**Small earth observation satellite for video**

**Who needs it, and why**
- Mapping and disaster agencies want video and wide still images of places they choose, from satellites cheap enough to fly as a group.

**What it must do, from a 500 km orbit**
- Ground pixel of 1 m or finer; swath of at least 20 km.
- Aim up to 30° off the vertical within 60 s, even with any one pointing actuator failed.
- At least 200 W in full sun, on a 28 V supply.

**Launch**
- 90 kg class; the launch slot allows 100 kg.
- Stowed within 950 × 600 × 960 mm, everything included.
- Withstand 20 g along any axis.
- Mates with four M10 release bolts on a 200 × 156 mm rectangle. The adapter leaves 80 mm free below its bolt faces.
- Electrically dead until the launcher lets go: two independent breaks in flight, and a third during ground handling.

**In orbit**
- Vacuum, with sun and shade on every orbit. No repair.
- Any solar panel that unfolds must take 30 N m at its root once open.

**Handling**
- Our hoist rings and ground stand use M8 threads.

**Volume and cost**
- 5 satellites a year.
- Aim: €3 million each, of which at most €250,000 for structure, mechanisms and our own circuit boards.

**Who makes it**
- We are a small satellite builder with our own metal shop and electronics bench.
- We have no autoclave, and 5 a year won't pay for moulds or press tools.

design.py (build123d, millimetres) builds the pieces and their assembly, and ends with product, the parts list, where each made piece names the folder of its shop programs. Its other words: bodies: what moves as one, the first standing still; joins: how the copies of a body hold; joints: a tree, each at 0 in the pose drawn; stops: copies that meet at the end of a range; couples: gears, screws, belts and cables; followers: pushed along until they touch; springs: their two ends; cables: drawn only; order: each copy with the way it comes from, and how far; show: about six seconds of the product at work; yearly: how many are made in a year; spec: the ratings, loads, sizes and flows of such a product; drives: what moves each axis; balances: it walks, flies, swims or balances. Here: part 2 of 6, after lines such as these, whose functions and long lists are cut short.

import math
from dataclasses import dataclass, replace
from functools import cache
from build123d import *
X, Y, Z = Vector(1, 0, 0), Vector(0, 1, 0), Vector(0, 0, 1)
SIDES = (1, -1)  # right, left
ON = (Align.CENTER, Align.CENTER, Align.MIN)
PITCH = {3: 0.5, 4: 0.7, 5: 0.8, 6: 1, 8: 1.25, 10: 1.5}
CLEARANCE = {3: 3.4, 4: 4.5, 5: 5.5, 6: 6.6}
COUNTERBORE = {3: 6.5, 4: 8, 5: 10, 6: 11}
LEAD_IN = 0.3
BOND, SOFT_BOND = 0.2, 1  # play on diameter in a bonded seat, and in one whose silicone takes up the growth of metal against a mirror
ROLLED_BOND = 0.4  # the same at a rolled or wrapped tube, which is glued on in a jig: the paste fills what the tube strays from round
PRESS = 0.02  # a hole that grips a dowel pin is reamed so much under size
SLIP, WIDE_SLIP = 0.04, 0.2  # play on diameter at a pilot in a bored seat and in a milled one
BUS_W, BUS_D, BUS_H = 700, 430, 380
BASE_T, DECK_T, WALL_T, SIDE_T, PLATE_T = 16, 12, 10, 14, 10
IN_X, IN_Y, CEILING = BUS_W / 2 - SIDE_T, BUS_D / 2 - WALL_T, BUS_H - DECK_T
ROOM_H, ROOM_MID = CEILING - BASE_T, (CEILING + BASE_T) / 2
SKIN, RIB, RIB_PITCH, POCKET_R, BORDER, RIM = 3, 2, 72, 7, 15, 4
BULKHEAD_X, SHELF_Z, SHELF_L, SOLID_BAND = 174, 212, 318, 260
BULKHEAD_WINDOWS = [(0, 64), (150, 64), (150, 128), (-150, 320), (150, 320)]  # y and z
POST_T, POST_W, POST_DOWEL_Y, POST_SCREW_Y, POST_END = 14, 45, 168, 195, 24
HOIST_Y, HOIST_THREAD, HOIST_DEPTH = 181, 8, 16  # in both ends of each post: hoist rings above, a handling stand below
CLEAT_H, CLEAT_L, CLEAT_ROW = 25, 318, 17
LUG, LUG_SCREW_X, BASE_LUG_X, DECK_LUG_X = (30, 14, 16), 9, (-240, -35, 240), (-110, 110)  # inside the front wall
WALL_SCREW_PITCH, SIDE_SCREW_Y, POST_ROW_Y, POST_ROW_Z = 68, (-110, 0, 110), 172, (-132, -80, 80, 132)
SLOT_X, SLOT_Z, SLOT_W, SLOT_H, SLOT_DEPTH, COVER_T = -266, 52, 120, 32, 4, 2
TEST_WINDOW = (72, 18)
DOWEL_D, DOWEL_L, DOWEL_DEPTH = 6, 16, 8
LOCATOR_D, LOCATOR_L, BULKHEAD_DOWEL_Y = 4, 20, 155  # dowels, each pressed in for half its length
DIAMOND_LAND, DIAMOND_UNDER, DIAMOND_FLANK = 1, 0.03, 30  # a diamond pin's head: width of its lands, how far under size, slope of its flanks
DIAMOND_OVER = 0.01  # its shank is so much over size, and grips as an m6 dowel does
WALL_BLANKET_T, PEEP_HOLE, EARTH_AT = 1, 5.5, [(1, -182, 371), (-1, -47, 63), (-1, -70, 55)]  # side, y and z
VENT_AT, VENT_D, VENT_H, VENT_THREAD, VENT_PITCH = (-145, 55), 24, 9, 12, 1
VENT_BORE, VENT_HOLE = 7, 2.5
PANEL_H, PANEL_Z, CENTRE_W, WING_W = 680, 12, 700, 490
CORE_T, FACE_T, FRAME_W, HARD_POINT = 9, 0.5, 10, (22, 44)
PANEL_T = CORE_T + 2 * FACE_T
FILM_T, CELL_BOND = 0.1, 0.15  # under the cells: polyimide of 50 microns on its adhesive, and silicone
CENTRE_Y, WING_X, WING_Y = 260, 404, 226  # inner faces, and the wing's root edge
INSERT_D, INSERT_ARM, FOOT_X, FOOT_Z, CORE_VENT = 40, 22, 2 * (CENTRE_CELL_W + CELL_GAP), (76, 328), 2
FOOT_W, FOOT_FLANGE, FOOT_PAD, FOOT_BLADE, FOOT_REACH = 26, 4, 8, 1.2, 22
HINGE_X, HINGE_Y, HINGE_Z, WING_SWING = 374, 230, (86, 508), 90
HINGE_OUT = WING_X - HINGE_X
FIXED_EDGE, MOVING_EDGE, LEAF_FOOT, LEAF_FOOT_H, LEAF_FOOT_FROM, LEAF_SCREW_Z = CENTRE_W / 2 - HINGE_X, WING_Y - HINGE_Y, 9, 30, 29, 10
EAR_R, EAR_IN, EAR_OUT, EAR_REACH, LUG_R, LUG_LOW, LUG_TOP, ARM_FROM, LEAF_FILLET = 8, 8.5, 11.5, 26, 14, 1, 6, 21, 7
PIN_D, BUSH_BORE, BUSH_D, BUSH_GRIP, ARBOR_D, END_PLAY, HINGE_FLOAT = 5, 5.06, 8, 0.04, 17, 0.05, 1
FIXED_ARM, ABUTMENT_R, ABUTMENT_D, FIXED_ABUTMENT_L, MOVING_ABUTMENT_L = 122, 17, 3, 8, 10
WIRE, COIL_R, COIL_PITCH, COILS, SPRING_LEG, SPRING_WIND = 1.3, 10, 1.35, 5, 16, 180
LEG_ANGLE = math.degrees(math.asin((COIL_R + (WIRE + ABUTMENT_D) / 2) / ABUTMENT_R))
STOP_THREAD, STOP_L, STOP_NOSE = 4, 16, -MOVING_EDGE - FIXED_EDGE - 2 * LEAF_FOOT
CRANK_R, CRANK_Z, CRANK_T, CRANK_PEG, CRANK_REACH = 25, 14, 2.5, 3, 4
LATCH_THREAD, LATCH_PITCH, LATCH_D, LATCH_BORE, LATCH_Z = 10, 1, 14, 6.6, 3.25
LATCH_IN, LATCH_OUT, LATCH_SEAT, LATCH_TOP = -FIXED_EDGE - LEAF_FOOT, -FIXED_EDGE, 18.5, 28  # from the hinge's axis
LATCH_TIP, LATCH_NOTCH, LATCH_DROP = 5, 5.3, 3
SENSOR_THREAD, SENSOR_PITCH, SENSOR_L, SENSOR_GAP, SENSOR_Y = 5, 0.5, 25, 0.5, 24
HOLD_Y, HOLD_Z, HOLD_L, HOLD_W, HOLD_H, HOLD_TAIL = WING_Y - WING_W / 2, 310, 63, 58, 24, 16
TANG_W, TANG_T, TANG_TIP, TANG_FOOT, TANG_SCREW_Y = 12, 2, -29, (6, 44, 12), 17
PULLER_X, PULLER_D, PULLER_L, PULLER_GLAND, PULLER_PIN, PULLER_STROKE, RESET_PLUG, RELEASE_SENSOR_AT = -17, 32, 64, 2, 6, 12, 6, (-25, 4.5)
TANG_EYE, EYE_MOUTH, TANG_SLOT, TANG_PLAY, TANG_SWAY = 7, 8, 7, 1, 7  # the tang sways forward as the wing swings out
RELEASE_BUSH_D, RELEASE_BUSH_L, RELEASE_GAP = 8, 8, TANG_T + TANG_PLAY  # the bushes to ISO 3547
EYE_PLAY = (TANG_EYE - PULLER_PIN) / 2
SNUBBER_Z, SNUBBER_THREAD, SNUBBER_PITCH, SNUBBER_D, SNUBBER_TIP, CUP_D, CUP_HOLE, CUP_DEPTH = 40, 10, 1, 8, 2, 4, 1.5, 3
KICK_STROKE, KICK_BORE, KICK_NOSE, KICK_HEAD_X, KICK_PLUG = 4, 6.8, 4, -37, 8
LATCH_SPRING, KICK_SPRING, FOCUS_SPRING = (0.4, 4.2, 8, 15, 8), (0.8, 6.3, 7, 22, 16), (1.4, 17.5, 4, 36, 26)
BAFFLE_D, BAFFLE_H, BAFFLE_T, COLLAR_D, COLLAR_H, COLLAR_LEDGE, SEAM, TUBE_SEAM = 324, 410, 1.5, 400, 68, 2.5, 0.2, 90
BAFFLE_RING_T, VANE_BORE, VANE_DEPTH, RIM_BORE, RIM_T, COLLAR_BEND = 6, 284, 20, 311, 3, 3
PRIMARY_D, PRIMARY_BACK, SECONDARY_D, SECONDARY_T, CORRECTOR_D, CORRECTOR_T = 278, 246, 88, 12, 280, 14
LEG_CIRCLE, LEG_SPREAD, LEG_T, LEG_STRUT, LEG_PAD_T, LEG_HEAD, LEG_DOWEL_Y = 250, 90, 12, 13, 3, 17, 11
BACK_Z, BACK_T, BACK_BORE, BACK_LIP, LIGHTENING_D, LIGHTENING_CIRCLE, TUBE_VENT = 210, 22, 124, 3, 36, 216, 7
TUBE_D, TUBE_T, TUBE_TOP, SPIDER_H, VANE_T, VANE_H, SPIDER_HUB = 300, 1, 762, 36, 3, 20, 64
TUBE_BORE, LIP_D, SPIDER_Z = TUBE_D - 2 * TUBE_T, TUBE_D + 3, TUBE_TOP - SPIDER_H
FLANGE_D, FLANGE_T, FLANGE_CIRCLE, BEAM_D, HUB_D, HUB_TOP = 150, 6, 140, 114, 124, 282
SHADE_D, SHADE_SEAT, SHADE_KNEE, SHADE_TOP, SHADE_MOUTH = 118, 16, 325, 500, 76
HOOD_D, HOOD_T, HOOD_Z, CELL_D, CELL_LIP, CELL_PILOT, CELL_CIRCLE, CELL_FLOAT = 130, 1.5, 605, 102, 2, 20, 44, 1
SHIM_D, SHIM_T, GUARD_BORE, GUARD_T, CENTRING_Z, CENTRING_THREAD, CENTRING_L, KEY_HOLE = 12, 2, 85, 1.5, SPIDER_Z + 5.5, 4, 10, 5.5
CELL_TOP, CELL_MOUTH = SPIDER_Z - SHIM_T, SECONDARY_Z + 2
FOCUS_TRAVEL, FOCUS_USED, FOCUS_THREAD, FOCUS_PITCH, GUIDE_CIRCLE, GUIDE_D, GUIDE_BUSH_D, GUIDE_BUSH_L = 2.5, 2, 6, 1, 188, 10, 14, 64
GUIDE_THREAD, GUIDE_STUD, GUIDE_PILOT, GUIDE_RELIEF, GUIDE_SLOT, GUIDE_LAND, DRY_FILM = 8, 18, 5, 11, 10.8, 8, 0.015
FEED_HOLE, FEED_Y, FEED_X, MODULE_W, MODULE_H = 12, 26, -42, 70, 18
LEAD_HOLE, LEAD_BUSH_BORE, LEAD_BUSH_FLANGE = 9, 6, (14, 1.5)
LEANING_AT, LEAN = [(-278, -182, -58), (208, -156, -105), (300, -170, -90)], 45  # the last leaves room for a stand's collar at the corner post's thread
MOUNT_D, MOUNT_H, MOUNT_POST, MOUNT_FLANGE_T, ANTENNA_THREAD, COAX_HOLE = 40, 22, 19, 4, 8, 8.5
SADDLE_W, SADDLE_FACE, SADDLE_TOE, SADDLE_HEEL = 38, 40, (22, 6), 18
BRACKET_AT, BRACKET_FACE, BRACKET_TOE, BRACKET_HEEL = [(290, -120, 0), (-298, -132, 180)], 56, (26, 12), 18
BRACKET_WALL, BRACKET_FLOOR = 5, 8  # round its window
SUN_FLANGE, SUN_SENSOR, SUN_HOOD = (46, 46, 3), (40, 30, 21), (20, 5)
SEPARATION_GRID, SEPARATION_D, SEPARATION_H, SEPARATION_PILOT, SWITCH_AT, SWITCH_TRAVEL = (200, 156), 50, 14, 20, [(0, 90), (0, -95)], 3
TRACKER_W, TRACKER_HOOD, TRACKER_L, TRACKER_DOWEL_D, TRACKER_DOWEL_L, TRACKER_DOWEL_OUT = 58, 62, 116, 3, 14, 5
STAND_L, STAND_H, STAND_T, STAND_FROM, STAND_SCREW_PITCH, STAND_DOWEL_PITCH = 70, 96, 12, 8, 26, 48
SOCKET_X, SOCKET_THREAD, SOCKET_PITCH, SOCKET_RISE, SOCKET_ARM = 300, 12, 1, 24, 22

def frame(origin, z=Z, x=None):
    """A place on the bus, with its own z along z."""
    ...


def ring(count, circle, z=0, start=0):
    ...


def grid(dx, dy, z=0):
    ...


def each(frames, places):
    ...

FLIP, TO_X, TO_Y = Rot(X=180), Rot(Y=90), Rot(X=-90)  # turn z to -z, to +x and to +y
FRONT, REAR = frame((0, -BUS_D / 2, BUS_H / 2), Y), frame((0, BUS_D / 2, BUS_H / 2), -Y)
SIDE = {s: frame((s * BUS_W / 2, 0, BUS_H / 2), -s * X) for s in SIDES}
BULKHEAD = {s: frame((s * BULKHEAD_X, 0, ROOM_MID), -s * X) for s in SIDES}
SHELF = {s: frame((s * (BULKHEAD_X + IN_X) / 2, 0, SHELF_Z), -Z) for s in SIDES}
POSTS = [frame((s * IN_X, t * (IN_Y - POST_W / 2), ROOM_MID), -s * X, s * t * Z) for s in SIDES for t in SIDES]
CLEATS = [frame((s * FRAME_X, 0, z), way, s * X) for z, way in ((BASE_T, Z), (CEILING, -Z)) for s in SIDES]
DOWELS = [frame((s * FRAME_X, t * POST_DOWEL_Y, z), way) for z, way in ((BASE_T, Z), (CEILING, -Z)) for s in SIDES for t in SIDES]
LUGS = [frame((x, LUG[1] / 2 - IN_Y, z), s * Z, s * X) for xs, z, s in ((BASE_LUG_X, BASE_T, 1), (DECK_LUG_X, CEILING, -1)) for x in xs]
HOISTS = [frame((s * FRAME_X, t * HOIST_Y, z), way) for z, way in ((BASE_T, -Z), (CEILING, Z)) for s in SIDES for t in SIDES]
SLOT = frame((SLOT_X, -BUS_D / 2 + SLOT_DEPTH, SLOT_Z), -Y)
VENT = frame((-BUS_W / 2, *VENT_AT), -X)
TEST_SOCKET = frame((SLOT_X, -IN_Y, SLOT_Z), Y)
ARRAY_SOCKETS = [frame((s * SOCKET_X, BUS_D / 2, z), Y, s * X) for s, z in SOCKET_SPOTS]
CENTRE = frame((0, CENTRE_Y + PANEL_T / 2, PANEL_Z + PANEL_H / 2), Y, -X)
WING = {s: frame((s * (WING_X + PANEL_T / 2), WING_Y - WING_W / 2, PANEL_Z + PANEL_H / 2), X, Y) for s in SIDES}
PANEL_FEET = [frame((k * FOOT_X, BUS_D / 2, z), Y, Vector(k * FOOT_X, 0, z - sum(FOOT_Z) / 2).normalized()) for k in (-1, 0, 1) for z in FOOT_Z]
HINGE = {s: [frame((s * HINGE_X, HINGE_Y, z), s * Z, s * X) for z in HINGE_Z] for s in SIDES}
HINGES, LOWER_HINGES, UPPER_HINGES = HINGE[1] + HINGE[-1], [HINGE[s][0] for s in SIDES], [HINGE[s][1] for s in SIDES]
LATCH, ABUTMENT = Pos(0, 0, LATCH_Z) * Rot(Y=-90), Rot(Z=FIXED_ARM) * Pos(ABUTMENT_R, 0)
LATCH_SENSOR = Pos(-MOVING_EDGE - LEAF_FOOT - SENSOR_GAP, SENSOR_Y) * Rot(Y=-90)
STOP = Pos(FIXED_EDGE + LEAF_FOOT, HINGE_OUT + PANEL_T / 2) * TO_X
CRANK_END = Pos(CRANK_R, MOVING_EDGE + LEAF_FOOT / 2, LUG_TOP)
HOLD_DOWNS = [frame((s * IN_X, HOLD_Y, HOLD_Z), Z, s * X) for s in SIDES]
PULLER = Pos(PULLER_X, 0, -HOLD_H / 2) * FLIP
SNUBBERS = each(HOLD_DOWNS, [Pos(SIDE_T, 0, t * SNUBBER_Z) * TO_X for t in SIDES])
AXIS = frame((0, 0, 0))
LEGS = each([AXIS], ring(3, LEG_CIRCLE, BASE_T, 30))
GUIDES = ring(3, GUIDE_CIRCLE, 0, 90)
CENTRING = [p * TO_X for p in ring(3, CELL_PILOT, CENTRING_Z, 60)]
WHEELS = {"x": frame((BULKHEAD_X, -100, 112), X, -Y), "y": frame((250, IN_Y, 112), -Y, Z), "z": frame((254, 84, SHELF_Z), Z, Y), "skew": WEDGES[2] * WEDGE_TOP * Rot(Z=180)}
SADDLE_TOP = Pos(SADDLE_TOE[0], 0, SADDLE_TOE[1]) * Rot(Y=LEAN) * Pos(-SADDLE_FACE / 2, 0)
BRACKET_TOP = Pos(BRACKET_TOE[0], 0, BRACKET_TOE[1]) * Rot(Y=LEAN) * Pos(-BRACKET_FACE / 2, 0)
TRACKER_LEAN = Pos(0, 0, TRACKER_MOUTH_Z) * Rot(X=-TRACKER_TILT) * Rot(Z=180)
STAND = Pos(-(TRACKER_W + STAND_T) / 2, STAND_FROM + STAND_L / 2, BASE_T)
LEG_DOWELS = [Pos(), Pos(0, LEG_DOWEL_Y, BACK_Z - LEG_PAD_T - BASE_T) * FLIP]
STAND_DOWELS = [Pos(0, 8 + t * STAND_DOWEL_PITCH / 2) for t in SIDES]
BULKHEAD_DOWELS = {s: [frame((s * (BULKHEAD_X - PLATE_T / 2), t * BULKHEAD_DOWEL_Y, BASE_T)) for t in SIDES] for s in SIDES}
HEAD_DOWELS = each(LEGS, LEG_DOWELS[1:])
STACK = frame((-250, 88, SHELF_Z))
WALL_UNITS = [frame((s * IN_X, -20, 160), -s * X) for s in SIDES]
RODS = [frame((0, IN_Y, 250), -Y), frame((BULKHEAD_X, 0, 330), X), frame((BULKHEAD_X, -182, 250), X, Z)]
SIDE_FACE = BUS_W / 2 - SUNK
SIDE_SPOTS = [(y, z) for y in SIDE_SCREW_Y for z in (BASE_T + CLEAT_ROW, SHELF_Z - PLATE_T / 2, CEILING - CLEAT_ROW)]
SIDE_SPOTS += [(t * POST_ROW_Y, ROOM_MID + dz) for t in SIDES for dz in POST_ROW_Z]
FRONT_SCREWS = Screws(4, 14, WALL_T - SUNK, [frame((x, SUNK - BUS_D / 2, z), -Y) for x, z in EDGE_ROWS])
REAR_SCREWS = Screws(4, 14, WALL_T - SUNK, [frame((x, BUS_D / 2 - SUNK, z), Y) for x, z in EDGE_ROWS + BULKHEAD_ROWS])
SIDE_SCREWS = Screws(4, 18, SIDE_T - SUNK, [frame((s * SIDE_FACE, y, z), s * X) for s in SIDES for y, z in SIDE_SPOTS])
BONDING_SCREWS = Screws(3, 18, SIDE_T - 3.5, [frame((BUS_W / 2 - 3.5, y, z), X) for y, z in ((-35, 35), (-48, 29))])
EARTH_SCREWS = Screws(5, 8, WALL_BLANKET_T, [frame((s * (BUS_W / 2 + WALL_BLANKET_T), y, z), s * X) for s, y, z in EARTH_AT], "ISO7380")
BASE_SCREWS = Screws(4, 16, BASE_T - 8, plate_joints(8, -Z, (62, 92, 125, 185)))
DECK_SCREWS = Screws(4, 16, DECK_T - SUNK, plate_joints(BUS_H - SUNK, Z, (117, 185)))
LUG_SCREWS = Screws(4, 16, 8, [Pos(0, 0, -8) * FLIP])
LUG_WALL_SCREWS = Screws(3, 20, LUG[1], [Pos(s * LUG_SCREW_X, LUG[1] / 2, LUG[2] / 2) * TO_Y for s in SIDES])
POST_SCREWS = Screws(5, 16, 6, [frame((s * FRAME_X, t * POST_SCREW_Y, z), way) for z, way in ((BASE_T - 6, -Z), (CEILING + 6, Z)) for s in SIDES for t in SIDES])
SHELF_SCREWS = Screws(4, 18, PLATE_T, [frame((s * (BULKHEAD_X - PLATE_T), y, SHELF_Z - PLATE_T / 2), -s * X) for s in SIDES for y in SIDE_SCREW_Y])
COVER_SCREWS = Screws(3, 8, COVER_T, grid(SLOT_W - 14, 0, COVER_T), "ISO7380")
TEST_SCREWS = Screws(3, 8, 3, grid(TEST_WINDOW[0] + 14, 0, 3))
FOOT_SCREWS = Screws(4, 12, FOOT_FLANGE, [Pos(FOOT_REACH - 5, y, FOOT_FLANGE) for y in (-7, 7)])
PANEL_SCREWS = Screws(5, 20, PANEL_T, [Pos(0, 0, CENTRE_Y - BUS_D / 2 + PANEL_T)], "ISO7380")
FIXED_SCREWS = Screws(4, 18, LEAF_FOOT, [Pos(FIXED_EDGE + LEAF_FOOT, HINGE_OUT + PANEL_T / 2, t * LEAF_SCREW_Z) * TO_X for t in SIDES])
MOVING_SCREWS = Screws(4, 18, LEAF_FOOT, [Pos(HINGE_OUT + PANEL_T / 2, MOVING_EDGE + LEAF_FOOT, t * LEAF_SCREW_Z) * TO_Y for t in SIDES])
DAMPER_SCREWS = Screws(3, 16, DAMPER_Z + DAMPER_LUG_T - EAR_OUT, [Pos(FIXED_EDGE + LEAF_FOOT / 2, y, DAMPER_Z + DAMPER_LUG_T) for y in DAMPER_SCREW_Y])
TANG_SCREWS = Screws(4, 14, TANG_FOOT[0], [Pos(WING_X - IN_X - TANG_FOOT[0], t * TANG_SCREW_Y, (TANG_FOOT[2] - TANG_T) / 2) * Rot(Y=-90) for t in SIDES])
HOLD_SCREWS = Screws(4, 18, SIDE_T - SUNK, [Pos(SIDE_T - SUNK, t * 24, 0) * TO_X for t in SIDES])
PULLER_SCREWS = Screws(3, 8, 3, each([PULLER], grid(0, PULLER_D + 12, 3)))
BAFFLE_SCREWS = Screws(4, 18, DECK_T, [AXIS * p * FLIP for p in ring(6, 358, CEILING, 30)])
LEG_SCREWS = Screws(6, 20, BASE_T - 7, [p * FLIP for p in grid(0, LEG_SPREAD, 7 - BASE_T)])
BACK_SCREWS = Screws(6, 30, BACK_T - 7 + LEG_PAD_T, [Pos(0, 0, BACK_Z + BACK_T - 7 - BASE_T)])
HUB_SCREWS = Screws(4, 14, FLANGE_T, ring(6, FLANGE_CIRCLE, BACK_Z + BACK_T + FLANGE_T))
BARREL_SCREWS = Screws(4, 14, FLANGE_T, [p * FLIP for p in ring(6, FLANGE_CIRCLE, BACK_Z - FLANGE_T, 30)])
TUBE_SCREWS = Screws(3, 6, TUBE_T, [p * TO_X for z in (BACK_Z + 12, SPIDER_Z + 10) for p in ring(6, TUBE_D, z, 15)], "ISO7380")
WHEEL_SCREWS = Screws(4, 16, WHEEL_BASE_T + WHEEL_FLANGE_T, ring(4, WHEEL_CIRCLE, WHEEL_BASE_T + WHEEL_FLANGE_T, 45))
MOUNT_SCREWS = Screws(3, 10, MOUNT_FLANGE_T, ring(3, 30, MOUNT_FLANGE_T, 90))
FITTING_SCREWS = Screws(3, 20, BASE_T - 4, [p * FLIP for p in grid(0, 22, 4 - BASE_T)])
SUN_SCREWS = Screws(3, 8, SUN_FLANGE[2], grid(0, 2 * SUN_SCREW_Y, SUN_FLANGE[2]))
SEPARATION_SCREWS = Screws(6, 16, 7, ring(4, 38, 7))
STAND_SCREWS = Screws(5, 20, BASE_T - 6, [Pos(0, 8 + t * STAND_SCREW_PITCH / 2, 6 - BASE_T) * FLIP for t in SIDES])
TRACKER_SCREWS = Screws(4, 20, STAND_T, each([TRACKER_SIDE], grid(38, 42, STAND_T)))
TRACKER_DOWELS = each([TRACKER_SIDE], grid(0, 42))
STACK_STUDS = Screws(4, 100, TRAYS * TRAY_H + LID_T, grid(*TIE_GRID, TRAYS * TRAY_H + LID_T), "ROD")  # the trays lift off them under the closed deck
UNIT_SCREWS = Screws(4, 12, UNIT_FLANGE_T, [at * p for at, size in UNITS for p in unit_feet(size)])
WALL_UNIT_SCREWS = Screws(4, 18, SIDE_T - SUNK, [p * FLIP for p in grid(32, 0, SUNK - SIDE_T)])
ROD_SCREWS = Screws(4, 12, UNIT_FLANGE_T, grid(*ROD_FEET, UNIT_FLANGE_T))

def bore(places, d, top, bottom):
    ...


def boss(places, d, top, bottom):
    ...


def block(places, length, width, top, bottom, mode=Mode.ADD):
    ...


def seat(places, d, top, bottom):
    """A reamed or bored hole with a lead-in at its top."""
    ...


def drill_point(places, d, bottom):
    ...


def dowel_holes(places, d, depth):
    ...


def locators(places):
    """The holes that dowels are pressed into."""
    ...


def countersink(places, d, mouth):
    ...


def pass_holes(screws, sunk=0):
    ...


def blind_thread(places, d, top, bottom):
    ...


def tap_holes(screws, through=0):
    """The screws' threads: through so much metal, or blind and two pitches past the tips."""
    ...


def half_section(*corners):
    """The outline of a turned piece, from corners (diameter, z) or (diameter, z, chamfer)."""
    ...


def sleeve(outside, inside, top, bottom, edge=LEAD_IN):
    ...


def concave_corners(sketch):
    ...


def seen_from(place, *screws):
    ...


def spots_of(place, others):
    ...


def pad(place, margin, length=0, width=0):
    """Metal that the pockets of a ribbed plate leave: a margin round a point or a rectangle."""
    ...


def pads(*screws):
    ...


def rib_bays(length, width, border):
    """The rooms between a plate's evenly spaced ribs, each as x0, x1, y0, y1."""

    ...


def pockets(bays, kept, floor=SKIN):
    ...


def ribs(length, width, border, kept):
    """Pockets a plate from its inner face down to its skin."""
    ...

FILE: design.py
@cache
def make_front_wall():
    slot = FRONT.inverse() * SLOT
    edge, cover, socket, lugs = seen_from(FRONT, FRONT_SCREWS, COVER_SCREWS.on([SLOT]), TEST_SCREWS.on([TEST_SOCKET]), LUG_WALL_SCREWS.on(LUGS))
    with BuildPart() as wall:
        Box(BUS_W, BUS_H, WALL_T, align=ON)
        with BuildSketch(slot):
            RectangleRounded(SLOT_W, SLOT_H, 3.5)
        extrude(amount=SLOT_DEPTH, mode=Mode.SUBTRACT)
        with BuildSketch(slot):
            RectangleRounded(*TEST_WINDOW, 3.5)
        extrude(amount=-WALL_T, mode=Mode.SUBTRACT)
        pass_holes(edge, WALL_T)
        tap_holes(cover, WALL_T)
        tap_holes(socket, WALL_T)
        tap_holes(lugs)
        ribs(BUS_W, BUS_H, (SIDE_T, RIM), [pad(slot, RIB, SLOT_W, SLOT_H)] + pads(lugs))
    return wall.part


@cache
def make_rear_wall():
    edge, sockets = REAR_SCREWS.within(REAR), spots_of(REAR, ARRAY_SOCKETS)
    tapped = seen_from(REAR, FOOT_SCREWS.on(PANEL_FEET), WHEEL_SCREWS.on([WHEELS["y"]]), ROD_SCREWS.on(RODS[:1]))
    with BuildPart() as wall:
        Box(BUS_W, BUS_H, WALL_T, align=ON)
        pass_holes(edge, WALL_T)
        for screws in tapped:
            tap_holes(screws, WALL_T)
        bore(sockets, SOCKET_THREAD, 0, -WALL_T)
        ribs(BUS_W, BUS_H, (SIDE_T, RIM), [pad(p, SOCKET_THREAD - 2) for p in sockets] + pads(edge, *tapped))
    return wall.part


def on_side(side, places):
    """Those of the places that lie on this wall, as it sees them."""
    return [p for p in spots_of(SIDE[side], places) if p.position.Z < SIDE_T]


def side_wall(side):
    size, slot = (2 * IN_Y, BUS_H), SIDE[side].inverse() * HOLD_DOWNS[SIDES.index(side)]
    sunk = seen_from(SIDE[side], SIDE_SCREWS, BONDING_SCREWS, HOLD_SCREWS.on(HOLD_DOWNS), WALL_UNIT_SCREWS.on(WALL_UNITS))
    earth, cups, vents = EARTH_SCREWS.within(SIDE[side]), on_side(side, SNUBBERS), on_side(side, [VENT])
    with BuildPart() as wall:
        Box(*size, SIDE_T, align=ON)
        with BuildSketch(Pos(slot.position.X, slot.position.Y)):
            SlotOverall(TANG_W + 20, TANG_SLOT + 1)
        extrude(amount=SIDE_T, mode=Mode.SUBTRACT)
        for screws in sunk:
            pass_holes(screws, SIDE_T)
        for screws in seen_from(SIDE[side], FRONT_SCREWS, REAR_SCREWS):
            tap_holes(screws)
        tap_holes(earth, SIDE_T)
        bore(vents, VENT_THREAD, 0, -SIDE_T)
        bore(cups, CUP_HOLE, 0, -CUP_DEPTH)
        drill_point(cups, CUP_HOLE, -CUP_DEPTH)
        countersink(cups, CUP_HOLE, CUP_D)
        ribs(*size, (BORDER, RIM), [pad(slot, RIB, HOLD_W, HOLD_H)] + [pad(p, SNUBBER_D) for p in cups] + [pad(p, VENT_THREAD - 2) for p in vents] + pads(earth, *sunk))
    return wall.part


@cache
def make_right_wall():
    return side_wall(1)


@cache
def make_left_wall():
    return side_wall(-1)


def side_blanket(side, peeps=()):
    """Taped to its wall and earthed by screws, with a slit for the tang."""
    slit = (SIDE[side].inverse() * frame((0, HOLD_Y - TANG_SWAY / 2, HOLD_Z))).position
    with BuildPart() as blanket:
        block([Pos()], BUS_D, BUS_H, 0, -WALL_BLANKET_T)
        with BuildSketch(Pos(slit.X, slit.Y)):
            SlotCenterToCenter(TANG_W + TANG_SWAY, TANG_T + TANG_PLAY)
        extrude(amount=-WALL_BLANKET_T, mode=Mode.SUBTRACT)
        bore(on_side(side, SNUBBERS + list(peeps)), PEEP_HOLE, SIDE_T, 0)
        bore(on_side(side, [VENT]), VENT_D + 1, SIDE_T, 0)
        pass_holes(EARTH_SCREWS.within(SIDE[side]))
    return blanket.part


@cache
def make_right_blanket():
    """It breathes through a hole over each screw that is checked after the shaker test."""
    checked = [frame((SIDE_FACE, y, z), X) for y, z in SIDE_SPOTS if y < POST_ROW_Y and (y <= 0 or z > SHELF_Z / 2)]
    return side_blanket(1, checked + BONDING_SCREWS.places + WALL_UNIT_SCREWS.on(WALL_UNITS).places)


@cache
def make_left_blanket():
    return side_blanket(-1)


VENT_RELIEF = -1.5 * VENT_PITCH


@cache
def make_vent_cap():
    """Lets the air out of the bus during the ascent, round a corner that no sunlight passes. A pin spanner takes it by its side holes."""
    relief, roof = VENT_THREAD - 1.4, VENT_H - 2
    with BuildPart() as cap:
        revolve(half_section((0, -SIDE_T), (VENT_THREAD, -SIDE_T, 0.7), (VENT_THREAD, VENT_RELIEF), (relief, VENT_RELIEF), (relief, 0), (VENT_D, 0), (VENT_D, VENT_H, 2), (0, VENT_H)), Axis.Z)
        bore([Pos()], VENT_BORE, roof, -SIDE_T)
        bore([p * TO_X for p in ring(4, 0, VENT_H / 2)], VENT_HOLE, VENT_D, 0)
    return cap.part


def bulkhead(side):
    place, size = BULKHEAD[side], (2 * IN_Y, ROOM_H)
    shelf, *tapped = seen_from(place, SHELF_SCREWS, WHEEL_SCREWS.on([WHEELS["x"]]), ROD_SCREWS.on(RODS[1:]))
    spots = [p.position for p in spots_of(place, [frame((0, y, z)) for y, z in BULKHEAD_WINDOWS])]
    bays, kept = rib_bays(*size, (BORDER, BORDER)), pads(shelf, *tapped)
    windows = [b for b in bays if any(b[0] < p.X < b[1] and b[2] < p.Y < b[3] for p in spots)]
    with BuildPart() as plate:
        Box(*size, PLATE_T, align=ON)
        pass_holes(shelf)
        for screws in tapped:
            tap_holes(screws, PLATE_T)
        for screws in seen_from(place, BASE_SCREWS, DECK_SCREWS, REAR_SCREWS):
            tap_holes(screws)
        locators(spots_of(place, BULKHEAD_DOWELS[side]))
        extrude(pockets([b for b in bays if b not in windows], kept) + pockets(windows, kept, 0), PLATE_T, dir=Z, mode=Mode.SUBTRACT)
    return plate.part


@cache
def make_right_bulkhead():
    return bulkhead(1)


@cache
def make_left_bulkhead():
    return bulkhead(-1)


def shelf(side):
    size = (IN_X - BULKHEAD_X, SHELF_L)
    tapped = seen_from(SHELF[side], WHEEL_SCREWS.on([WHEELS["z"]]), UNIT_SCREWS, STACK_STUDS.on([STACK]))
    tapped = [replace(s, places=[p for p in s.places if p.position.Z < 0]) for s in tapped]
    with BuildPart() as plate:
        Box(*size, PLATE_T, align=ON)
        for screws in tapped:
            tap_holes(screws, PLATE_T)
        for screws in seen_from(SHELF[side], SHELF_SCREWS, SIDE_SCREWS):
            tap_holes(screws)
        ribs(*size, (BORDER, RIM), pads(*tapped))
    return plate.part


@cache
def make_right_shelf():
    return shelf(1)


@cache
def make_left_shelf():
    return shelf(-1)


@cache
def make_corner_post():
    wall = replace(SIDE_SCREWS, places=[p for p in SIDE_SCREWS.places if abs(p.position.Y) > CLEAT_L / 2]).within(POSTS[0])
    dowels = [p * FLIP for p in spots_of(POSTS[0], DOWELS)]
    with BuildPart() as post:
        Box(ROOM_H, POST_W, POST_T, align=ON)
        tap_holes(wall, POST_T)
        tap_holes(POST_SCREWS.within(POSTS[0]))
        dowel_holes(dowels, DOWEL_D - PRESS, DOWEL_DEPTH + 2)
        blind_thread(spots_of(POSTS[0], HOISTS), HOIST_THREAD, 0, -HOIST_DEPTH)
        ribs(ROOM_H, POST_W, (POST_END, RIB + 1), pads(wall))
    return post.part


@cache
def make_cleat():
    with BuildPart() as cleat:
        Box(POST_T, CLEAT_L, CLEAT_H, align=ON)
        for screws in seen_from(CLEATS[0], SIDE_SCREWS, BONDING_SCREWS):
            tap_holes(screws, POST_T)
        tap_holes(BASE_SCREWS.within(CLEATS[0]))
    return cleat.part


@cache
def make_wall_lug():
    """Ties the front wall to the base or the deck."""
    with BuildPart() as lug:
        Box(*LUG, align=ON)
        pass_holes(LUG_WALL_SCREWS)
        tap_holes(LUG_SCREWS)
    return lug.part


@cache
def make_test_cover():
    with BuildPart() as cover:
        with BuildSketch():
            RectangleRounded(SLOT_W - 1, SLOT_H - 1, 3)
        extrude(amount=COVER_T)
        pass_holes(COVER_SCREWS)
    return cover.part


def cable_bush(length):
    """Lines a hole where a lead leaves the bus."""
    outside, (flange, sunk) = LEAD_HOLE - WIDE_SLIP, LEAD_BUSH_FLANGE
    with BuildPart() as bush:
        revolve(half_section((LEAD_BUSH_BORE, -length, LEAD_IN), (outside, -length, 0.5), (outside, -sunk), (flange, -sunk), (flange, -0.1, LEAD_IN), (LEAD_BUSH_BORE, -0.1, 0.5)), Axis.Z)
    return bush.part


@cache
def make_base_bush():
    return cable_bush(BASE_T)


@cache
def make_deck_bush():
    return cable_bush(DECK_T)


@cache
def make_separation_foot():
    """Takes one M10 release bolt of the launcher's adapter."""
    pilot, grip = SEPARATION_PILOT - WIDE_SLIP, SEPARATION_SCREWS.grip
    with BuildPart() as foot:
        revolve(half_section((10, -8), (pilot, -8, 0.5), (pilot, 0), (SEPARATION_D, 0, LEAD_IN), (SEPARATION_D, grip, 0.5), (25, grip), (20, SEPARATION_H), (10, SEPARATION_H)), Axis.Z)
        pass_holes(SEPARATION_SCREWS)
    return foot.part


@cache
def make_antenna_mount():
    with BuildPart() as mount:
        revolve(half_section((0, 0), (MOUNT_D, 0, LEAD_IN), (MOUNT_D, MOUNT_FLANGE_T, 0.5), (MOUNT_POST + 3, MOUNT_FLANGE_T), (MOUNT_POST, MOUNT_H - 8), (MOUNT_POST, MOUNT_H, 0.5), (0, MOUNT_H)), Axis.Z)
        bore([Pos()], ANTENNA_THREAD, MOUNT_H, 0)
        pass_holes(MOUNT_SCREWS)
    return mount.part


def leaning_profile(toe, heel, top, face):
    """A wedge on its foot, seen from the side, with the corner over its heel cut square to the leaning face."""
    peak = (top * Pos(-face / 2, 0)).position
    return [(-heel, 0), (toe[0], 0), toe, (peak.X, peak.Z), (-heel, peak.Z - (peak.X + heel) / math.tan(math.radians(LEAN)))]

@cache
def make_antenna_saddle():
    with BuildPart() as saddle:
        with BuildSketch(Plane.XZ):
            Polygon(*leaning_profile(SADDLE_TOE, SADDLE_HEEL, SADDLE_TOP, SADDLE_FACE), align=None)
        extrude(amount=SADDLE_W / 2, both=True)
        blind_thread([SADDLE_TOP], ANTENNA_THREAD, 0, -9)
        bore([Pos()], COAX_HOLE, 12, 0)
        drill_point([FLIP], COAX_HOLE, -12)
        tap_holes(FITTING_SCREWS)
    return saddle.part


@cache
def make_sensor_bracket():
    """Leans a sun sensor out toward the edge of the base. The lead comes up through its foot and bends in its window."""
    under, slope, back = (BRACKET_TOP * Pos(0, 0, -BRACKET_WALL)).position, math.tan(math.radians(LEAN)), BRACKET_WALL - BRACKET_HEEL
    with BuildPart() as bracket:
        with BuildSketch(Plane.XZ):
            Polygon(*leaning_profile(BRACKET_TOE, BRACKET_HEEL, BRACKET_TOP, BRACKET_FACE), align=None)
            with BuildSketch(mode=Mode.SUBTRACT):
                Polygon((back, BRACKET_FLOOR), (under.X + (under.Z - BRACKET_FLOOR) / slope, BRACKET_FLOOR), (back, under.Z + (under.X - back) * slope), align=None)
                fillet(vertices(), 5.5)
        extrude(amount=SUN_FLANGE[1] / 2, both=True)
        bore([Pos()], FEED_HOLE, BRACKET_FLOOR, 0)
        bore([BRACKET_TOP], FEED_HOLE, 0, -BRACKET_WALL)
        tap_holes(FITTING_SCREWS, BRACKET_FLOOR)
        tap_holes(SUN_SCREWS.on([BRACKET_TOP]), BRACKET_WALL)
    return bracket.part


@cache
def make_tracker_stand():
    """One beside each tracker, which is dowelled to its face."""
    tracker = [STAND.inverse() * TRACKER_LEAN]
    with BuildPart() as stand:
        with BuildSketch(Plane.YZ):
            Rectangle(STAND_L, STAND_H, align=(Align.CENTER, Align.MIN))
            fillet(vertices().group_by(Axis.Y)[-1], 8)
        extrude(amount=STAND_T / 2, both=True)
        pass_holes(TRACKER_SCREWS.on(tracker))
        seat([p * FLIP for p in each(tracker, TRACKER_DOWELS)], TRACKER_DOWEL_D - PRESS, 0, -STAND_T)
        tap_holes(STAND_SCREWS)
        locators(STAND_DOWELS)
    return stand.part


def diamond_pin(d, length, head, grinding_stock):
    """The round shank is pressed in flush, with the two lands of the head along x, square to the line to the round dowel."""
    across, slope = d - DIAMOND_UNDER, math.tan(math.radians(DIAMOND_FLANK))
    ridge = (DIAMOND_LAND + slope * math.sqrt(across**2 - DIAMOND_LAND**2)) / 2
    shank_d, lead = d + DIAMOND_OVER + 2 * grinding_stock, d / 10 + grinding_stock
    head_d = shank_d if grinding_stock else across
    with BuildPart() as pin:
        revolve(half_section((0, 0), (shank_d, 0), (shank_d, length - head, lead), (0, length - head)), Axis.Z)
        revolve(half_section((0, -head), (head_d, -head, lead), (head_d, 0), (0, 0)), Axis.Z)
        with BuildSketch():
            Circle(d)
            Polygon((ridge / slope, 0), (0, ridge), (-ridge / slope, 0), (0, -ridge), mode=Mode.SUBTRACT)
        extrude(amount=-head, mode=Mode.SUBTRACT)
    return pin.part


@cache
def make_diamond_pin(grinding_stock=0):
    return diamond_pin(LOCATOR_D, LOCATOR_L, LOCATOR_L / 2, grinding_stock)


@cache
def make_tracker_diamond_pin(grinding_stock=0):
    return diamond_pin(TRACKER_DOWEL_D, TRACKER_DOWEL_L, TRACKER_DOWEL_OUT, grinding_stock)


# Solar panels: two skins bonded to a frame and a honeycomb core, each about its mid-plane

HINGE_HEIGHTS = [z - PANEL_Z - PANEL_H / 2 for z in HINGE_Z]
CENTRE_INSERTS = [Pos(p.position.X, p.position.Y) for p in spots_of(CENTRE, PANEL_FEET)]
WING_INSERT = Pos(0, HOLD_Z - PANEL_Z - PANEL_H / 2)
TANG_HOLES, SNUBBER_HOLES = [Pos(p.position.Y, p.position.Z) for p in TANG_SCREWS.places], grid(0, 2 * SNUBBER_Z)


def panel_window(width, hinged, play=0):
    """The room inside a frame, which keeps a hard point at each hinge."""
    with BuildSketch() as window:
        Rectangle(width - 2 * FRAME_W - 2 * play, PANEL_H - 2 * FRAME_W - 2 * play)
        with Locations(*[(s * width / 2, y) for s in hinged for y in HINGE_HEIGHTS]):
            Rectangle(2 * (HARD_POINT[0] + play), HARD_POINT[1] + 2 * play, mode=Mode.SUBTRACT)
        fillet(vertices(), 5)
    return window.sketch


def panel_frame(width, hinged, screws):
    with BuildPart() as panel:
        Box(width, PANEL_H, CORE_T)
        extrude(panel_window(width, hinged), CORE_T, both=True, mode=Mode.SUBTRACT)
        tap_holes(screws)
        bore([Pos(s * width / 4, -PANEL_H / 2) * TO_Y for s in SIDES], CORE_VENT, FRAME_W, 0)
    return panel.part


def cross_plan(play=0):
    """The insert of a wing, whose arms reach to the tang's screws and to the snubbers."""
    with BuildSketch() as plan:
        SlotCenterToCenter(2 * TANG_SCREW_Y, INSERT_ARM + play)
        SlotCenterToCenter(2 * SNUBBER_Z, INSERT_ARM + play, rotation=90)
        fillet(concave_corners(plan), 5 - play / 2)
    return plan.sketch


def panel_core(width, hinged, inserts):
    with BuildPart() as core:
        extrude(panel_window(width, hinged, 0.5), CORE_T / 2, both=True)
        extrude(inserts, CORE_T, both=True, mode=Mode.SUBTRACT)
    return core.part


def panel_skin(width, *holes, thick=FACE_T):
    with BuildPart() as skin:
        Box(width, PANEL_H, thick)
        for places, d in holes:
            bore(places, d, FACE_T, -FACE_T)
    return skin.part


@cache
def make_centre_frame():
    return panel_frame(CENTRE_W, SIDES, FIXED_SCREWS.on(HINGES).within(CENTRE))


@cache
def make_wing_frame():
    return panel_frame(WING_W, [1], MOVING_SCREWS.on(HINGE[1]).within(WING[1]))


@cache
def make_centre_core():
    with BuildSketch() as inserts:
        with Locations(*CENTRE_INSERTS):
            Circle((INSERT_D + BOND) / 2)
    return panel_core(CENTRE_W, SIDES, inserts.sketch)


@cache
def make_wing_core():
    return panel_core(WING_W, [1], WING_INSERT * cross_plan(BOND))


@cache
def make_centre_skin():
    return panel_skin(CENTRE_W, (CENTRE_INSERTS, CLEARANCE[5]))


@cache
def make_wing_face():
    return panel_skin(WING_W, (each([WING_INSERT], SNUBBER_HOLES), SNUBBER_THREAD + 0.5))


@cache
def make_wing_back():
    return panel_skin(WING_W, (each([WING_INSERT], SNUBBER_HOLES), SNUBBER_THREAD + 0.5), (each([WING_INSERT], TANG_HOLES), CLEARANCE[4]))


@cache
def make_centre_film():
    """Insulates the cells from the skin."""
    return panel_skin(CENTRE_W, (CENTRE_INSERTS, COUNTERBORE[5]), thick=FILM_T)


@cache
def make_wing_film():
    return panel_skin(WING_W, (each([WING_INSERT], SNUBBER_HOLES), SNUBBER_THREAD + 0.5), thick=FILM_T)


@cache
def make_plain_insert():
    """Glued to both skins, and to the core with splice foam."""
    with BuildPart() as insert:
        revolve(half_section((CLEARANCE[5], -CORE_T / 2), (INSERT_D, -CORE_T / 2, LEAD_IN), (INSERT_D, CORE_T / 2, LEAD_IN), (CLEARANCE[5], CORE_T / 2)), Axis.Z)
    return insert.part


@cache
def make_tapped_insert():
    """Closes the hold-down's preload between tang and snubbers, so that none of it goes through the core."""
    with BuildPart() as insert:
        extrude(cross_plan(), CORE_T / 2, both=True)
        bore(TANG_HOLES, TANG_SCREWS.d, CORE_T, -CORE_T)
        bore(SNUBBER_HOLES, SNUBBER_THREAD, CORE_T, -CORE_T)
    return insert.part


@cache
def make_panel_foot():
    """A Z whose thin blade faces the middle of all six, and gives way as the panel grows in the sun."""
    height, near, far = CENTRE_Y - BUS_D / 2, 6, 6 + FOOT_BLADE
    with BuildPart() as foot:
        with BuildSketch(Plane.XZ) as side:
            Polygon((near, 0), (FOOT_REACH, 0), (FOOT_REACH, FOOT_FLANGE), (far, FOOT_FLANGE), (far, height), (-8, height), (-8, height - FOOT_PAD), (near, height - FOOT_PAD), align=None)
            fillet(concave_corners(side), 3.5)
        extrude(amount=FOOT_W / 2, both=True)
        pass_holes(FOOT_SCREWS)
        tap_holes(PANEL_SCREWS, FOOT_PAD + 0.5)
    return foot.part


# Wing hinge


@cache
def make_fixed_leaf():
    """A fork on a bar, which reaches to the centre panel's edge and carries latch, sensor, stop screw and damper."""
    top, inner = HINGE_OUT + PANEL_T, FIXED_EDGE + LEAF_FOOT
    touch = math.atan2(EAR_REACH, inner) - math.acos(EAR_R / math.hypot(inner, EAR_REACH))
    flank = (EAR_R * math.cos(touch), EAR_R * math.sin(touch))
    with BuildPart() as leaf:
        with BuildSketch() as plan:
            Polygon((FIXED_EDGE, -EAR_R), (0, -EAR_R), flank, (inner, EAR_REACH), (inner, top), (FIXED_EDGE, top), align=None)
            Circle(EAR_R)
            fillet(concave_corners(plan), 5.5)
        extrude(amount=EAR_OUT, both=True)
        block([Pos(FIXED_EDGE + LEAF_FOOT / 2, (top + LEAF_FOOT_FROM) / 2)], LEAF_FOOT, top - LEAF_FOOT_FROM, LEAF_FOOT_H / 2, -LEAF_FOOT_H / 2)
        block([Pos()], -2 * inner, 2 * top, EAR_IN, -EAR_IN, Mode.SUBTRACT)
        seat([Pos()], PIN_D, EAR_OUT, -EAR_OUT)
        seat([ABUTMENT * FLIP], ABUTMENT_D - PRESS, EAR_OUT, 0)
        bore([LATCH], LATCH_THREAD, LATCH_OUT, 0)
        bore([LATCH_SENSOR], SENSOR_THREAD, SENSOR_L, 0)
        bore([STOP], STOP_THREAD, 0, -LEAF_FOOT)
        pass_holes(FIXED_SCREWS)
        tap_holes(DAMPER_SCREWS)
    return leaf.part


NOTCH_ENDS = [(0, LUG_R - LATCH_DROP), (0, LUG_R + LATCH_NOTCH)]


@cache
def make_moving_leaf():
    """The latch pin rides on the rim of its lug, and drops into the notch there when the wing meets its stop. The spring lies under the lug."""
    reach = HINGE_OUT + PANEL_T
    with BuildPart() as leaf:
        with BuildSketch() as plan:
            Circle(LUG_R)
            with Locations((0, MOVING_EDGE)):
                Rectangle(reach, LEAF_FOOT, align=(Align.MIN, Align.MIN))
            fillet(concave_corners(plan), LEAF_FILLET)
            SlotCenterPoint((Vector(NOTCH_ENDS[0]) + NOTCH_ENDS[1]) / 2, NOTCH_ENDS[1], LATCH_NOTCH, mode=Mode.SUBTRACT)
        extrude(amount=LUG_TOP, both=True)
        block([Pos((reach + LEAF_FOOT_FROM) / 2, MOVING_EDGE + LEAF_FOOT / 2)], reach - LEAF_FOOT_FROM, LEAF_FOOT, LEAF_FOOT_H / 2, -LEAF_FOOT_H / 2)
        block([Pos()], 2 * ARM_FROM, 2 * ARM_FROM, LUG_LOW, -LUG_TOP, Mode.SUBTRACT)
        seat([FLIP], BUSH_D, -LUG_LOW, -LUG_TOP)
        seat([Pos(ABUTMENT_R, 0) * FLIP], ABUTMENT_D - PRESS, -LUG_LOW, -LUG_TOP)
        bore([CRANK_END], CRANK_PEG + WIDE_SLIP, 0, -CRANK_REACH - 1)
        drill_point([CRANK_END], CRANK_PEG + WIDE_SLIP, -CRANK_REACH - 1)
        pass_holes(MOVING_SCREWS)
    return leaf.part


def hinge_bush(play):
    """Pressed into the lug up to its shoulder, which is the spring's arbor. It turns on the pin in vacuum grease."""
    end, shank = EAR_IN - play, BUSH_D + BUSH_GRIP
    with BuildPart() as bush:
        revolve(half_section((BUSH_BORE, -end, LEAD_IN), (ARBOR_D, -end, 0.5), (ARBOR_D, LUG_LOW), (shank, LUG_LOW), (shank, end, LEAD_IN), (BUSH_BORE, end, LEAD_IN)), Axis.Z)
    return bush.part


@cache
def make_locating_bush():
    return hinge_bush(END_PLAY)


@cache
def make_floating_bush():
    """Leaves 1 each way, which wing and centre panel use up when they differ by 100 K."""
    return hinge_bush(HINGE_FLOAT)


CLIP_GROOVE, CLIP_T = 4, 0.7  # DIN 6799
PIN_GROUND, PIN_END = PIN_D - 0.03, -EAR_OUT - 2.5


@cache
def make_hinge_pin(grinding_stock=0):
    d, groove, relief = PIN_GROUND + 2 * grinding_stock, -EAR_OUT - 0.05, PIN_D - 0.6
    with BuildPart() as pin:
        revolve(half_section((0, PIN_END), (d, PIN_END, 0.5 + grinding_stock), (d, EAR_OUT - 1), (relief, EAR_OUT - 1), (relief, EAR_OUT), (8, EAR_OUT), (8, EAR_OUT + 2, 0.5), (0, EAR_OUT + 2)), Axis.Z)
        revolve(half_section((CLIP_GROOVE, groove - CLIP_T - 0.05), (8, groove - CLIP_T - 0.05), (8, groove), (CLIP_GROOVE, groove)), Axis.Z, mode=Mode.SUBTRACT)
    return pin.part


SPRING_WRAP = 360 * COILS + FIXED_ARM - 180 + 2 * LEG_ANGLE
SPRING_H, SPRING_Z = COIL_PITCH * SPRING_WRAP / 360, (LUG_LOW - EAR_IN) / 2
SPRING_COIL = Rot(Z=FIXED_ARM + LEG_ANGLE - 90) * Edge.make_helix(COIL_PITCH, SPRING_H, COIL_R, (0, 0, SPRING_Z - SPRING_H / 2), lefthand=True)
SPRING_WAYS = [way * (SPRING_COIL @ end).cross(Z).normalized() for end, way in ((0, -1), (1, 1))]
SPRING_TIPS = [SPRING_COIL @ end + way * SPRING_LEG for end, way in enumerate(SPRING_WAYS)]


@cache
def make_hinge_spring():
    """Wound 180 degrees when stowed: 0.26 N m, and half of that when the wing is open."""
    with BuildPart() as spring:
        revolve(sleeve(2 * COIL_R + COIL_PITCH, 2 * COIL_R - COIL_PITCH, SPRING_Z + (SPRING_H + COIL_PITCH) / 2, SPRING_Z - (SPRING_H + COIL_PITCH) / 2, 0.1), Axis.Z)
        boss([Plane(SPRING_COIL @ end, z_dir=way).location for end, way in enumerate(SPRING_WAYS)], WIRE, SPRING_LEG, 0)
    return spring.part


LATCH_RELIEF, LATCH_ROOF = LATCH_OUT - 1.5 * LATCH_PITCH, LATCH_SEAT + LATCH_SPRING[4]


@cache
def make_latch_barrel():
    """Its top has a vent, and two holes for a pin spanner."""
    relief = LATCH_THREAD - 1.4
    with BuildPart() as barrel:
        revolve(half_section((0, LATCH_IN), (LATCH_THREAD, LATCH_IN, 0.7), (LATCH_THREAD, LATCH_RELIEF), (relief, LATCH_RELIEF), (relief, LATCH_OUT), (LATCH_D, LATCH_OUT), (LATCH_D, LATCH_TOP, LEAD_IN), (0, LATCH_TOP)), Axis.Z)
        bore([Pos()], LATCH_BORE, LATCH_ROOF, LATCH_IN)
        bore([Pos()], 1.5, LATCH_TOP, LATCH_ROOF)
        bore(ring(2, LATCH_THREAD, LATCH_TOP), 1.5, 0, -2)
    return barrel.part


@cache
def make_latch_pin():
    """Its spring lies inside it, and its shoulder lands on the lug. To fold the wing again on the ground, a hook in the notch pushes it back."""
    body, shoulder, top = LATCH_BORE - 0.1, math.sqrt(LUG_R**2 - (LATCH_NOTCH / 2) ** 2) + LATCH_DROP, LATCH_ROOF - 2
    with BuildPart() as pin:
        revolve(half_section((0, LUG_R), (LATCH_TIP, LUG_R, 0.5), (LATCH_TIP, shoulder), (body, shoulder), (body, top, LEAD_IN), (0, top)), Axis.Z)
        bore([Pos()], LATCH_SPRING[1] + 0.2, top, LATCH_SEAT)
    return pin.part


def coil_spring(wire, outside, coils, free, fitted):
    with BuildPart() as spring:
        Cylinder(outside / 2, fitted, align=ON)
        Cylinder(outside / 2 - wire, fitted, align=ON, mode=Mode.SUBTRACT)
    return spring.part


@cache
def make_latch_spring():
    return coil_spring(*LATCH_SPRING)


@cache
def make_kick_spring():
    return coil_spring(*KICK_SPRING)


@cache
def make_focus_spring():
    return coil_spring(*FOCUS_SPRING)


# Hold-down


@cache
def make_hold_down_block():
    """With the tang pressed home on the floor of its slot, the eye stands right over the release pin, which slides in two lined bushes that reach in to the tang."""
    slot_depth = EYE_PLAY - TANG_TIP
    with BuildPart() as body:
        with BuildSketch() as plan:
            Rectangle(slot_depth + 2, HOLD_W, align=(Align.MAX, Align.CENTER))
            Rectangle(HOLD_L, HOLD_TAIL, align=(Align.MAX, Align.CENTER))
            fillet(concave_corners(plan), LEAF_FILLET)
        extrude(amount=HOLD_H / 2, both=True)
        with BuildSketch(Plane.YZ):
            SlotOverall(TANG_W + 16, TANG_SLOT)
        extrude(amount=-slot_depth, mode=Mode.SUBTRACT)
        seat([PULLER], RELEASE_BUSH_D, 0, -HOLD_H)
        bore([Pos(*RELEASE_SENSOR_AT)], SENSOR_THREAD, HOLD_H / 2, 0)
        bore([TO_X], KICK_NOSE + 0.2, -slot_depth + 1, -HOLD_L)
        bore([TO_X], KICK_BORE, KICK_HEAD_X + KICK_STROKE, -HOLD_L)
        bore([TO_X], KICK_PLUG, KICK_PLUG + 2 * PITCH[KICK_PLUG] - HOLD_L, -HOLD_L)
        tap_holes(HOLD_SCREWS)
        tap_holes(PULLER_SCREWS)
    return body.part


@cache
def make_tang():
    """The snubbers draw its eye against the release pin with 1018 N. On its dry film and in the bushes, at a friction of 0.15, the pin needs 305 N of the puller's 670."""
    wing, eye = WING_X - IN_X, Pos(PULLER_X + EYE_PLAY, 0, -TANG_T / 2) * FLIP
    with BuildPart() as tang:
        with BuildSketch(Plane.XY.offset(-TANG_T / 2)) as plan:
            with Locations((wing, 0)):
                Rectangle(wing - TANG_TIP, TANG_W, align=(Align.MAX, Align.CENTER))
                Rectangle(*TANG_FOOT[:2], align=(Align.MAX, Align.CENTER))
            fillet(concave_corners(plan), 4.5)
            chamfer(vertices().group_by(Axis.X)[0], 2)
        extrude(amount=TANG_T)
        block([Pos(wing - TANG_FOOT[0] / 2, 0)], *TANG_FOOT[:2], TANG_FOOT[2] - TANG_T / 2, 0)
        bore([eye], TANG_EYE, 0, -TANG_T)
        countersink([eye], TANG_EYE, EYE_MOUTH)
        pass_holes(TANG_SCREWS)
    return tang.part


SNUBBER_TOP = WING_X + PANEL_T - BUS_W / 2


@cache
def make_snubber():
    """Once the wing is pinned, a pin spanner screws its cone into the side wall's cup with 500 N. The pair then holds the wing to 20 g. Of the tang's alloy, it keeps that preload warm or cold."""
    tip, nose, root = (SNUBBER_TIP - CUP_D) / 2, 3 * WALL_BLANKET_T, SNUBBER_TOP - PANEL_T
    with BuildPart() as snubber:
        revolve(half_section((0, tip), (SNUBBER_TIP, tip), (CUP_D, 0), (CUP_D, nose), (SNUBBER_D, nose + (SNUBBER_D - CUP_D) / 2), (SNUBBER_D, root), (SNUBBER_THREAD, root, 0.6), (SNUBBER_THREAD, SNUBBER_TOP, 0.6), (0, SNUBBER_TOP)), Axis.Z)
        bore(ring(2, 5, SNUBBER_TOP), 1.5, 0, -2.5)
    return snubber.part


@cache
def make_kick_plunger():
    head = KICK_BORE - 0.2
    with BuildPart() as plunger:
        revolve(half_section((0, KICK_HEAD_X - 2), (head, KICK_HEAD_X - 2, LEAD_IN), (head, KICK_HEAD_X), (KICK_NOSE, KICK_HEAD_X), (KICK_NOSE, TANG_TIP, 0.5), (0, TANG_TIP)), Axis.Z)
    return plunger.part


# Baffle and telescope. Pieces on the optical axis keep their heights over the base.


def rolled_tube(outside, wall, top, bottom, seam_turn):
    with BuildPart() as tube:
        boss([Pos()], outside, top, bottom)
        bore([Pos()], outside - 2 * wall, top, bottom)
        block([Rot(Z=seam_turn) * Pos(outside / 2, 0)], 10, SEAM, top, bottom, Mode.SUBTRACT)
    return tube.part


def flat_ring(outside, inside, thick):
    with BuildPart() as disc:
        with BuildSketch():
            Circle(outside / 2)
            Circle(inside / 2, mode=Mode.SUBTRACT)
        extrude(amount=thick)
    return disc.part


@cache
def make_baffle_tube():
    return rolled_tube(BAFFLE_D, BAFFLE_T, BAFFLE_H, 0, TUBE_SEAM)


def collar_line():
    """Inside of the collar, from its ledge round the tube to its skirt: radius and depth under the ledge."""
    skirt, depth = COLLAR_D / 2 - BAFFLE_T, COLLAR_H - BAFFLE_T
    with BuildLine() as line:
        FilletPolyline(((BAFFLE_D + ROLLED_BOND) / 2, 0), (BAFFLE_D / 2 + COLLAR_LEDGE, 0), (skirt, depth - BAFFLE_RING_T - 1), (skirt, depth), radius=COLLAR_BEND)
    return line.wire()


@cache
def make_baffle_collar():
    inside = collar_line()
    outside = inside.offset_2d(BAFFLE_T, side=Side.RIGHT, closed=False)
    with BuildPart() as collar:
        with BuildSketch(Plane.XZ):
            with BuildLine():
                add([inside, outside])
                for end in (0, 1):
                    Line(inside @ end, min(outside @ 0, outside @ 1, key=lambda p: (p - inside @ end).length))
            make_face()
        revolve(axis=Axis.Z)
    return collar.part


@cache
def make_baffle_ring():
    with BuildPart() as foot:
        add(flat_ring(COLLAR_D - 2 * BAFFLE_T - 2 * BOND, BAFFLE_D + ROLLED_BOND, BAFFLE_RING_T))
        tap_holes(BAFFLE_SCREWS.within(frame((0, 0, BUS_H))), BAFFLE_RING_T)
    return foot.part


@cache
def make_baffle_vane():
    return flat_ring(BAFFLE_D - 2 * BAFFLE_T - ROLLED_BOND, VANE_BORE, BAFFLE_T)


@cache
def make_baffle_rim():
    return flat_ring(BAFFLE_D - 2 * BAFFLE_T - ROLLED_BOND, RIM_BORE, RIM_T)


@cache
def make_telescope_leg():
    """An A-frame: stiff along the circle, and soft across it so that the base can't strain the mirrors."""
    height, foot, head, sole = BACK_Z - LEG_PAD_T - BASE_T, LEG_SPREAD / 2 + 10, LEG_HEAD, 22
    with BuildPart() as leg:
        with BuildSketch(Plane.YZ):
            Polygon((-foot, 0), (foot, 0), (foot, sole), (head, height), (-head, height), (-foot, sole), align=None)
            with BuildSketch(mode=Mode.SUBTRACT):
                half = foot - LEG_STRUT
                Polygon((-half, sole), (half, sole), (0, height), align=None)
                fillet(vertices(), LEAF_FILLET)
        extrude(amount=LEG_T / 2, both=True)
        tap_holes(LEG_SCREWS)
        tap_holes(BACK_SCREWS)
        locators(LEG_DOWELS)
    return leg.part


@cache
def make_leg_pad():
    with BuildPart() as pad:
        revolve(sleeve(16, CLEARANCE[6], LEG_PAD_T, 0), Axis.Z)
    return pad.part


@cache
def make_back_plate():
    top = BACK_Z + BACK_T
    with BuildPart() as plate:
        boss([Pos()], TUBE_BORE - ROLLED_BOND, top, BACK_Z)
        boss([Pos()], LIP_D, BACK_Z + BACK_LIP, BACK_Z)
        seat([Pos()], BACK_BORE, top, BACK_Z)
        bore([p for start in (-15, 15) for p in ring(6, LIGHTENING_CIRCLE, 0, start)], LIGHTENING_D, top, BACK_Z + RIB)
        bore(ring(3, LIGHTENING_CIRCLE, 0, 15), TUBE_VENT, top, BACK_Z)
        pass_holes(BACK_SCREWS.on(LEGS).within(AXIS), BACK_T)
        bore(GUIDES, GUIDE_THREAD, top, BACK_Z)
        seat([p * Pos(0, 0, BACK_Z) * FLIP for p in GUIDES], GUIDE_D, 0, -GUIDE_PILOT - 1)
        dowel_holes([p * Pos(0, 0, -LEG_PAD_T) for p in spots_of(AXIS, HEAD_DOWELS)], LOCATOR_D + PRESS, LOCATOR_L / 2)
        for screws in (HUB_SCREWS, BARREL_SCREWS, TUBE_SCREWS):
            tap_holes(screws)
    return plate.part


@cache
def make_mirror_hub():
    face, pilot, shade = BACK_Z + BACK_T, BACK_BORE - WIDE_SLIP, SHADE_D + BOND
    with BuildPart() as hub:
        revolve(half_section((BEAM_D, face - 4), (pilot, face - 4, 0.5), (pilot, face), (FLANGE_D, face, LEAD_IN), (FLANGE_D, face + FLANGE_T, LEAD_IN), (HUB_D + 6, face + FLANGE_T), (HUB_D + 6, PRIMARY_BACK),
                             (HUB_D, PRIMARY_BACK), (HUB_D, HUB_TOP, 0.5), (shade, HUB_TOP, 0.5), (shade, HUB_TOP - SHADE_SEAT), (BEAM_D, HUB_TOP - SHADE_SEAT)), Axis.Z)
        pass_holes(HUB_SCREWS)
    return hub.part


@cache
def make_primary_shade():
    """With the secondary shade it hides the open mouth from every pixel. It lies in that shade's shadow, which takes 47% of the aperture's width."""
    low = HUB_TOP - SHADE_SEAT
    with BuildPart() as shade:
        revolve(half_section((BEAM_D, low), (SHADE_D, low, 0.5), (SHADE_D, SHADE_KNEE), (SHADE_MOUTH + 2, SHADE_TOP), (SHADE_MOUTH, SHADE_TOP), (BEAM_D, SHADE_KNEE)), Axis.Z)
    return shade.part


@cache
def make_secondary_shade():
    return flat_ring(HOOD_D, HOOD_D - 2 * HOOD_T, CELL_TOP - CELL_LIP - HOOD_Z)

@cache
def make_metering_tube():
    """Roll-wrapped carbon fibre, which grows by 1.5 microns a metre and kelvin. It is glued between the lips of back plate and spider, and drilled and screwed once the glue has set."""
    with BuildPart() as tube:
        boss([Pos()], TUBE_D, TUBE_TOP - BACK_LIP, BACK_Z + BACK_LIP)
        bore([Pos()], TUBE_BORE, TUBE_TOP, BACK_Z)
        pass_holes(TUBE_SCREWS)
        bore(CENTRING, KEY_HOLE, TUBE_D, 0)
    return tube.part
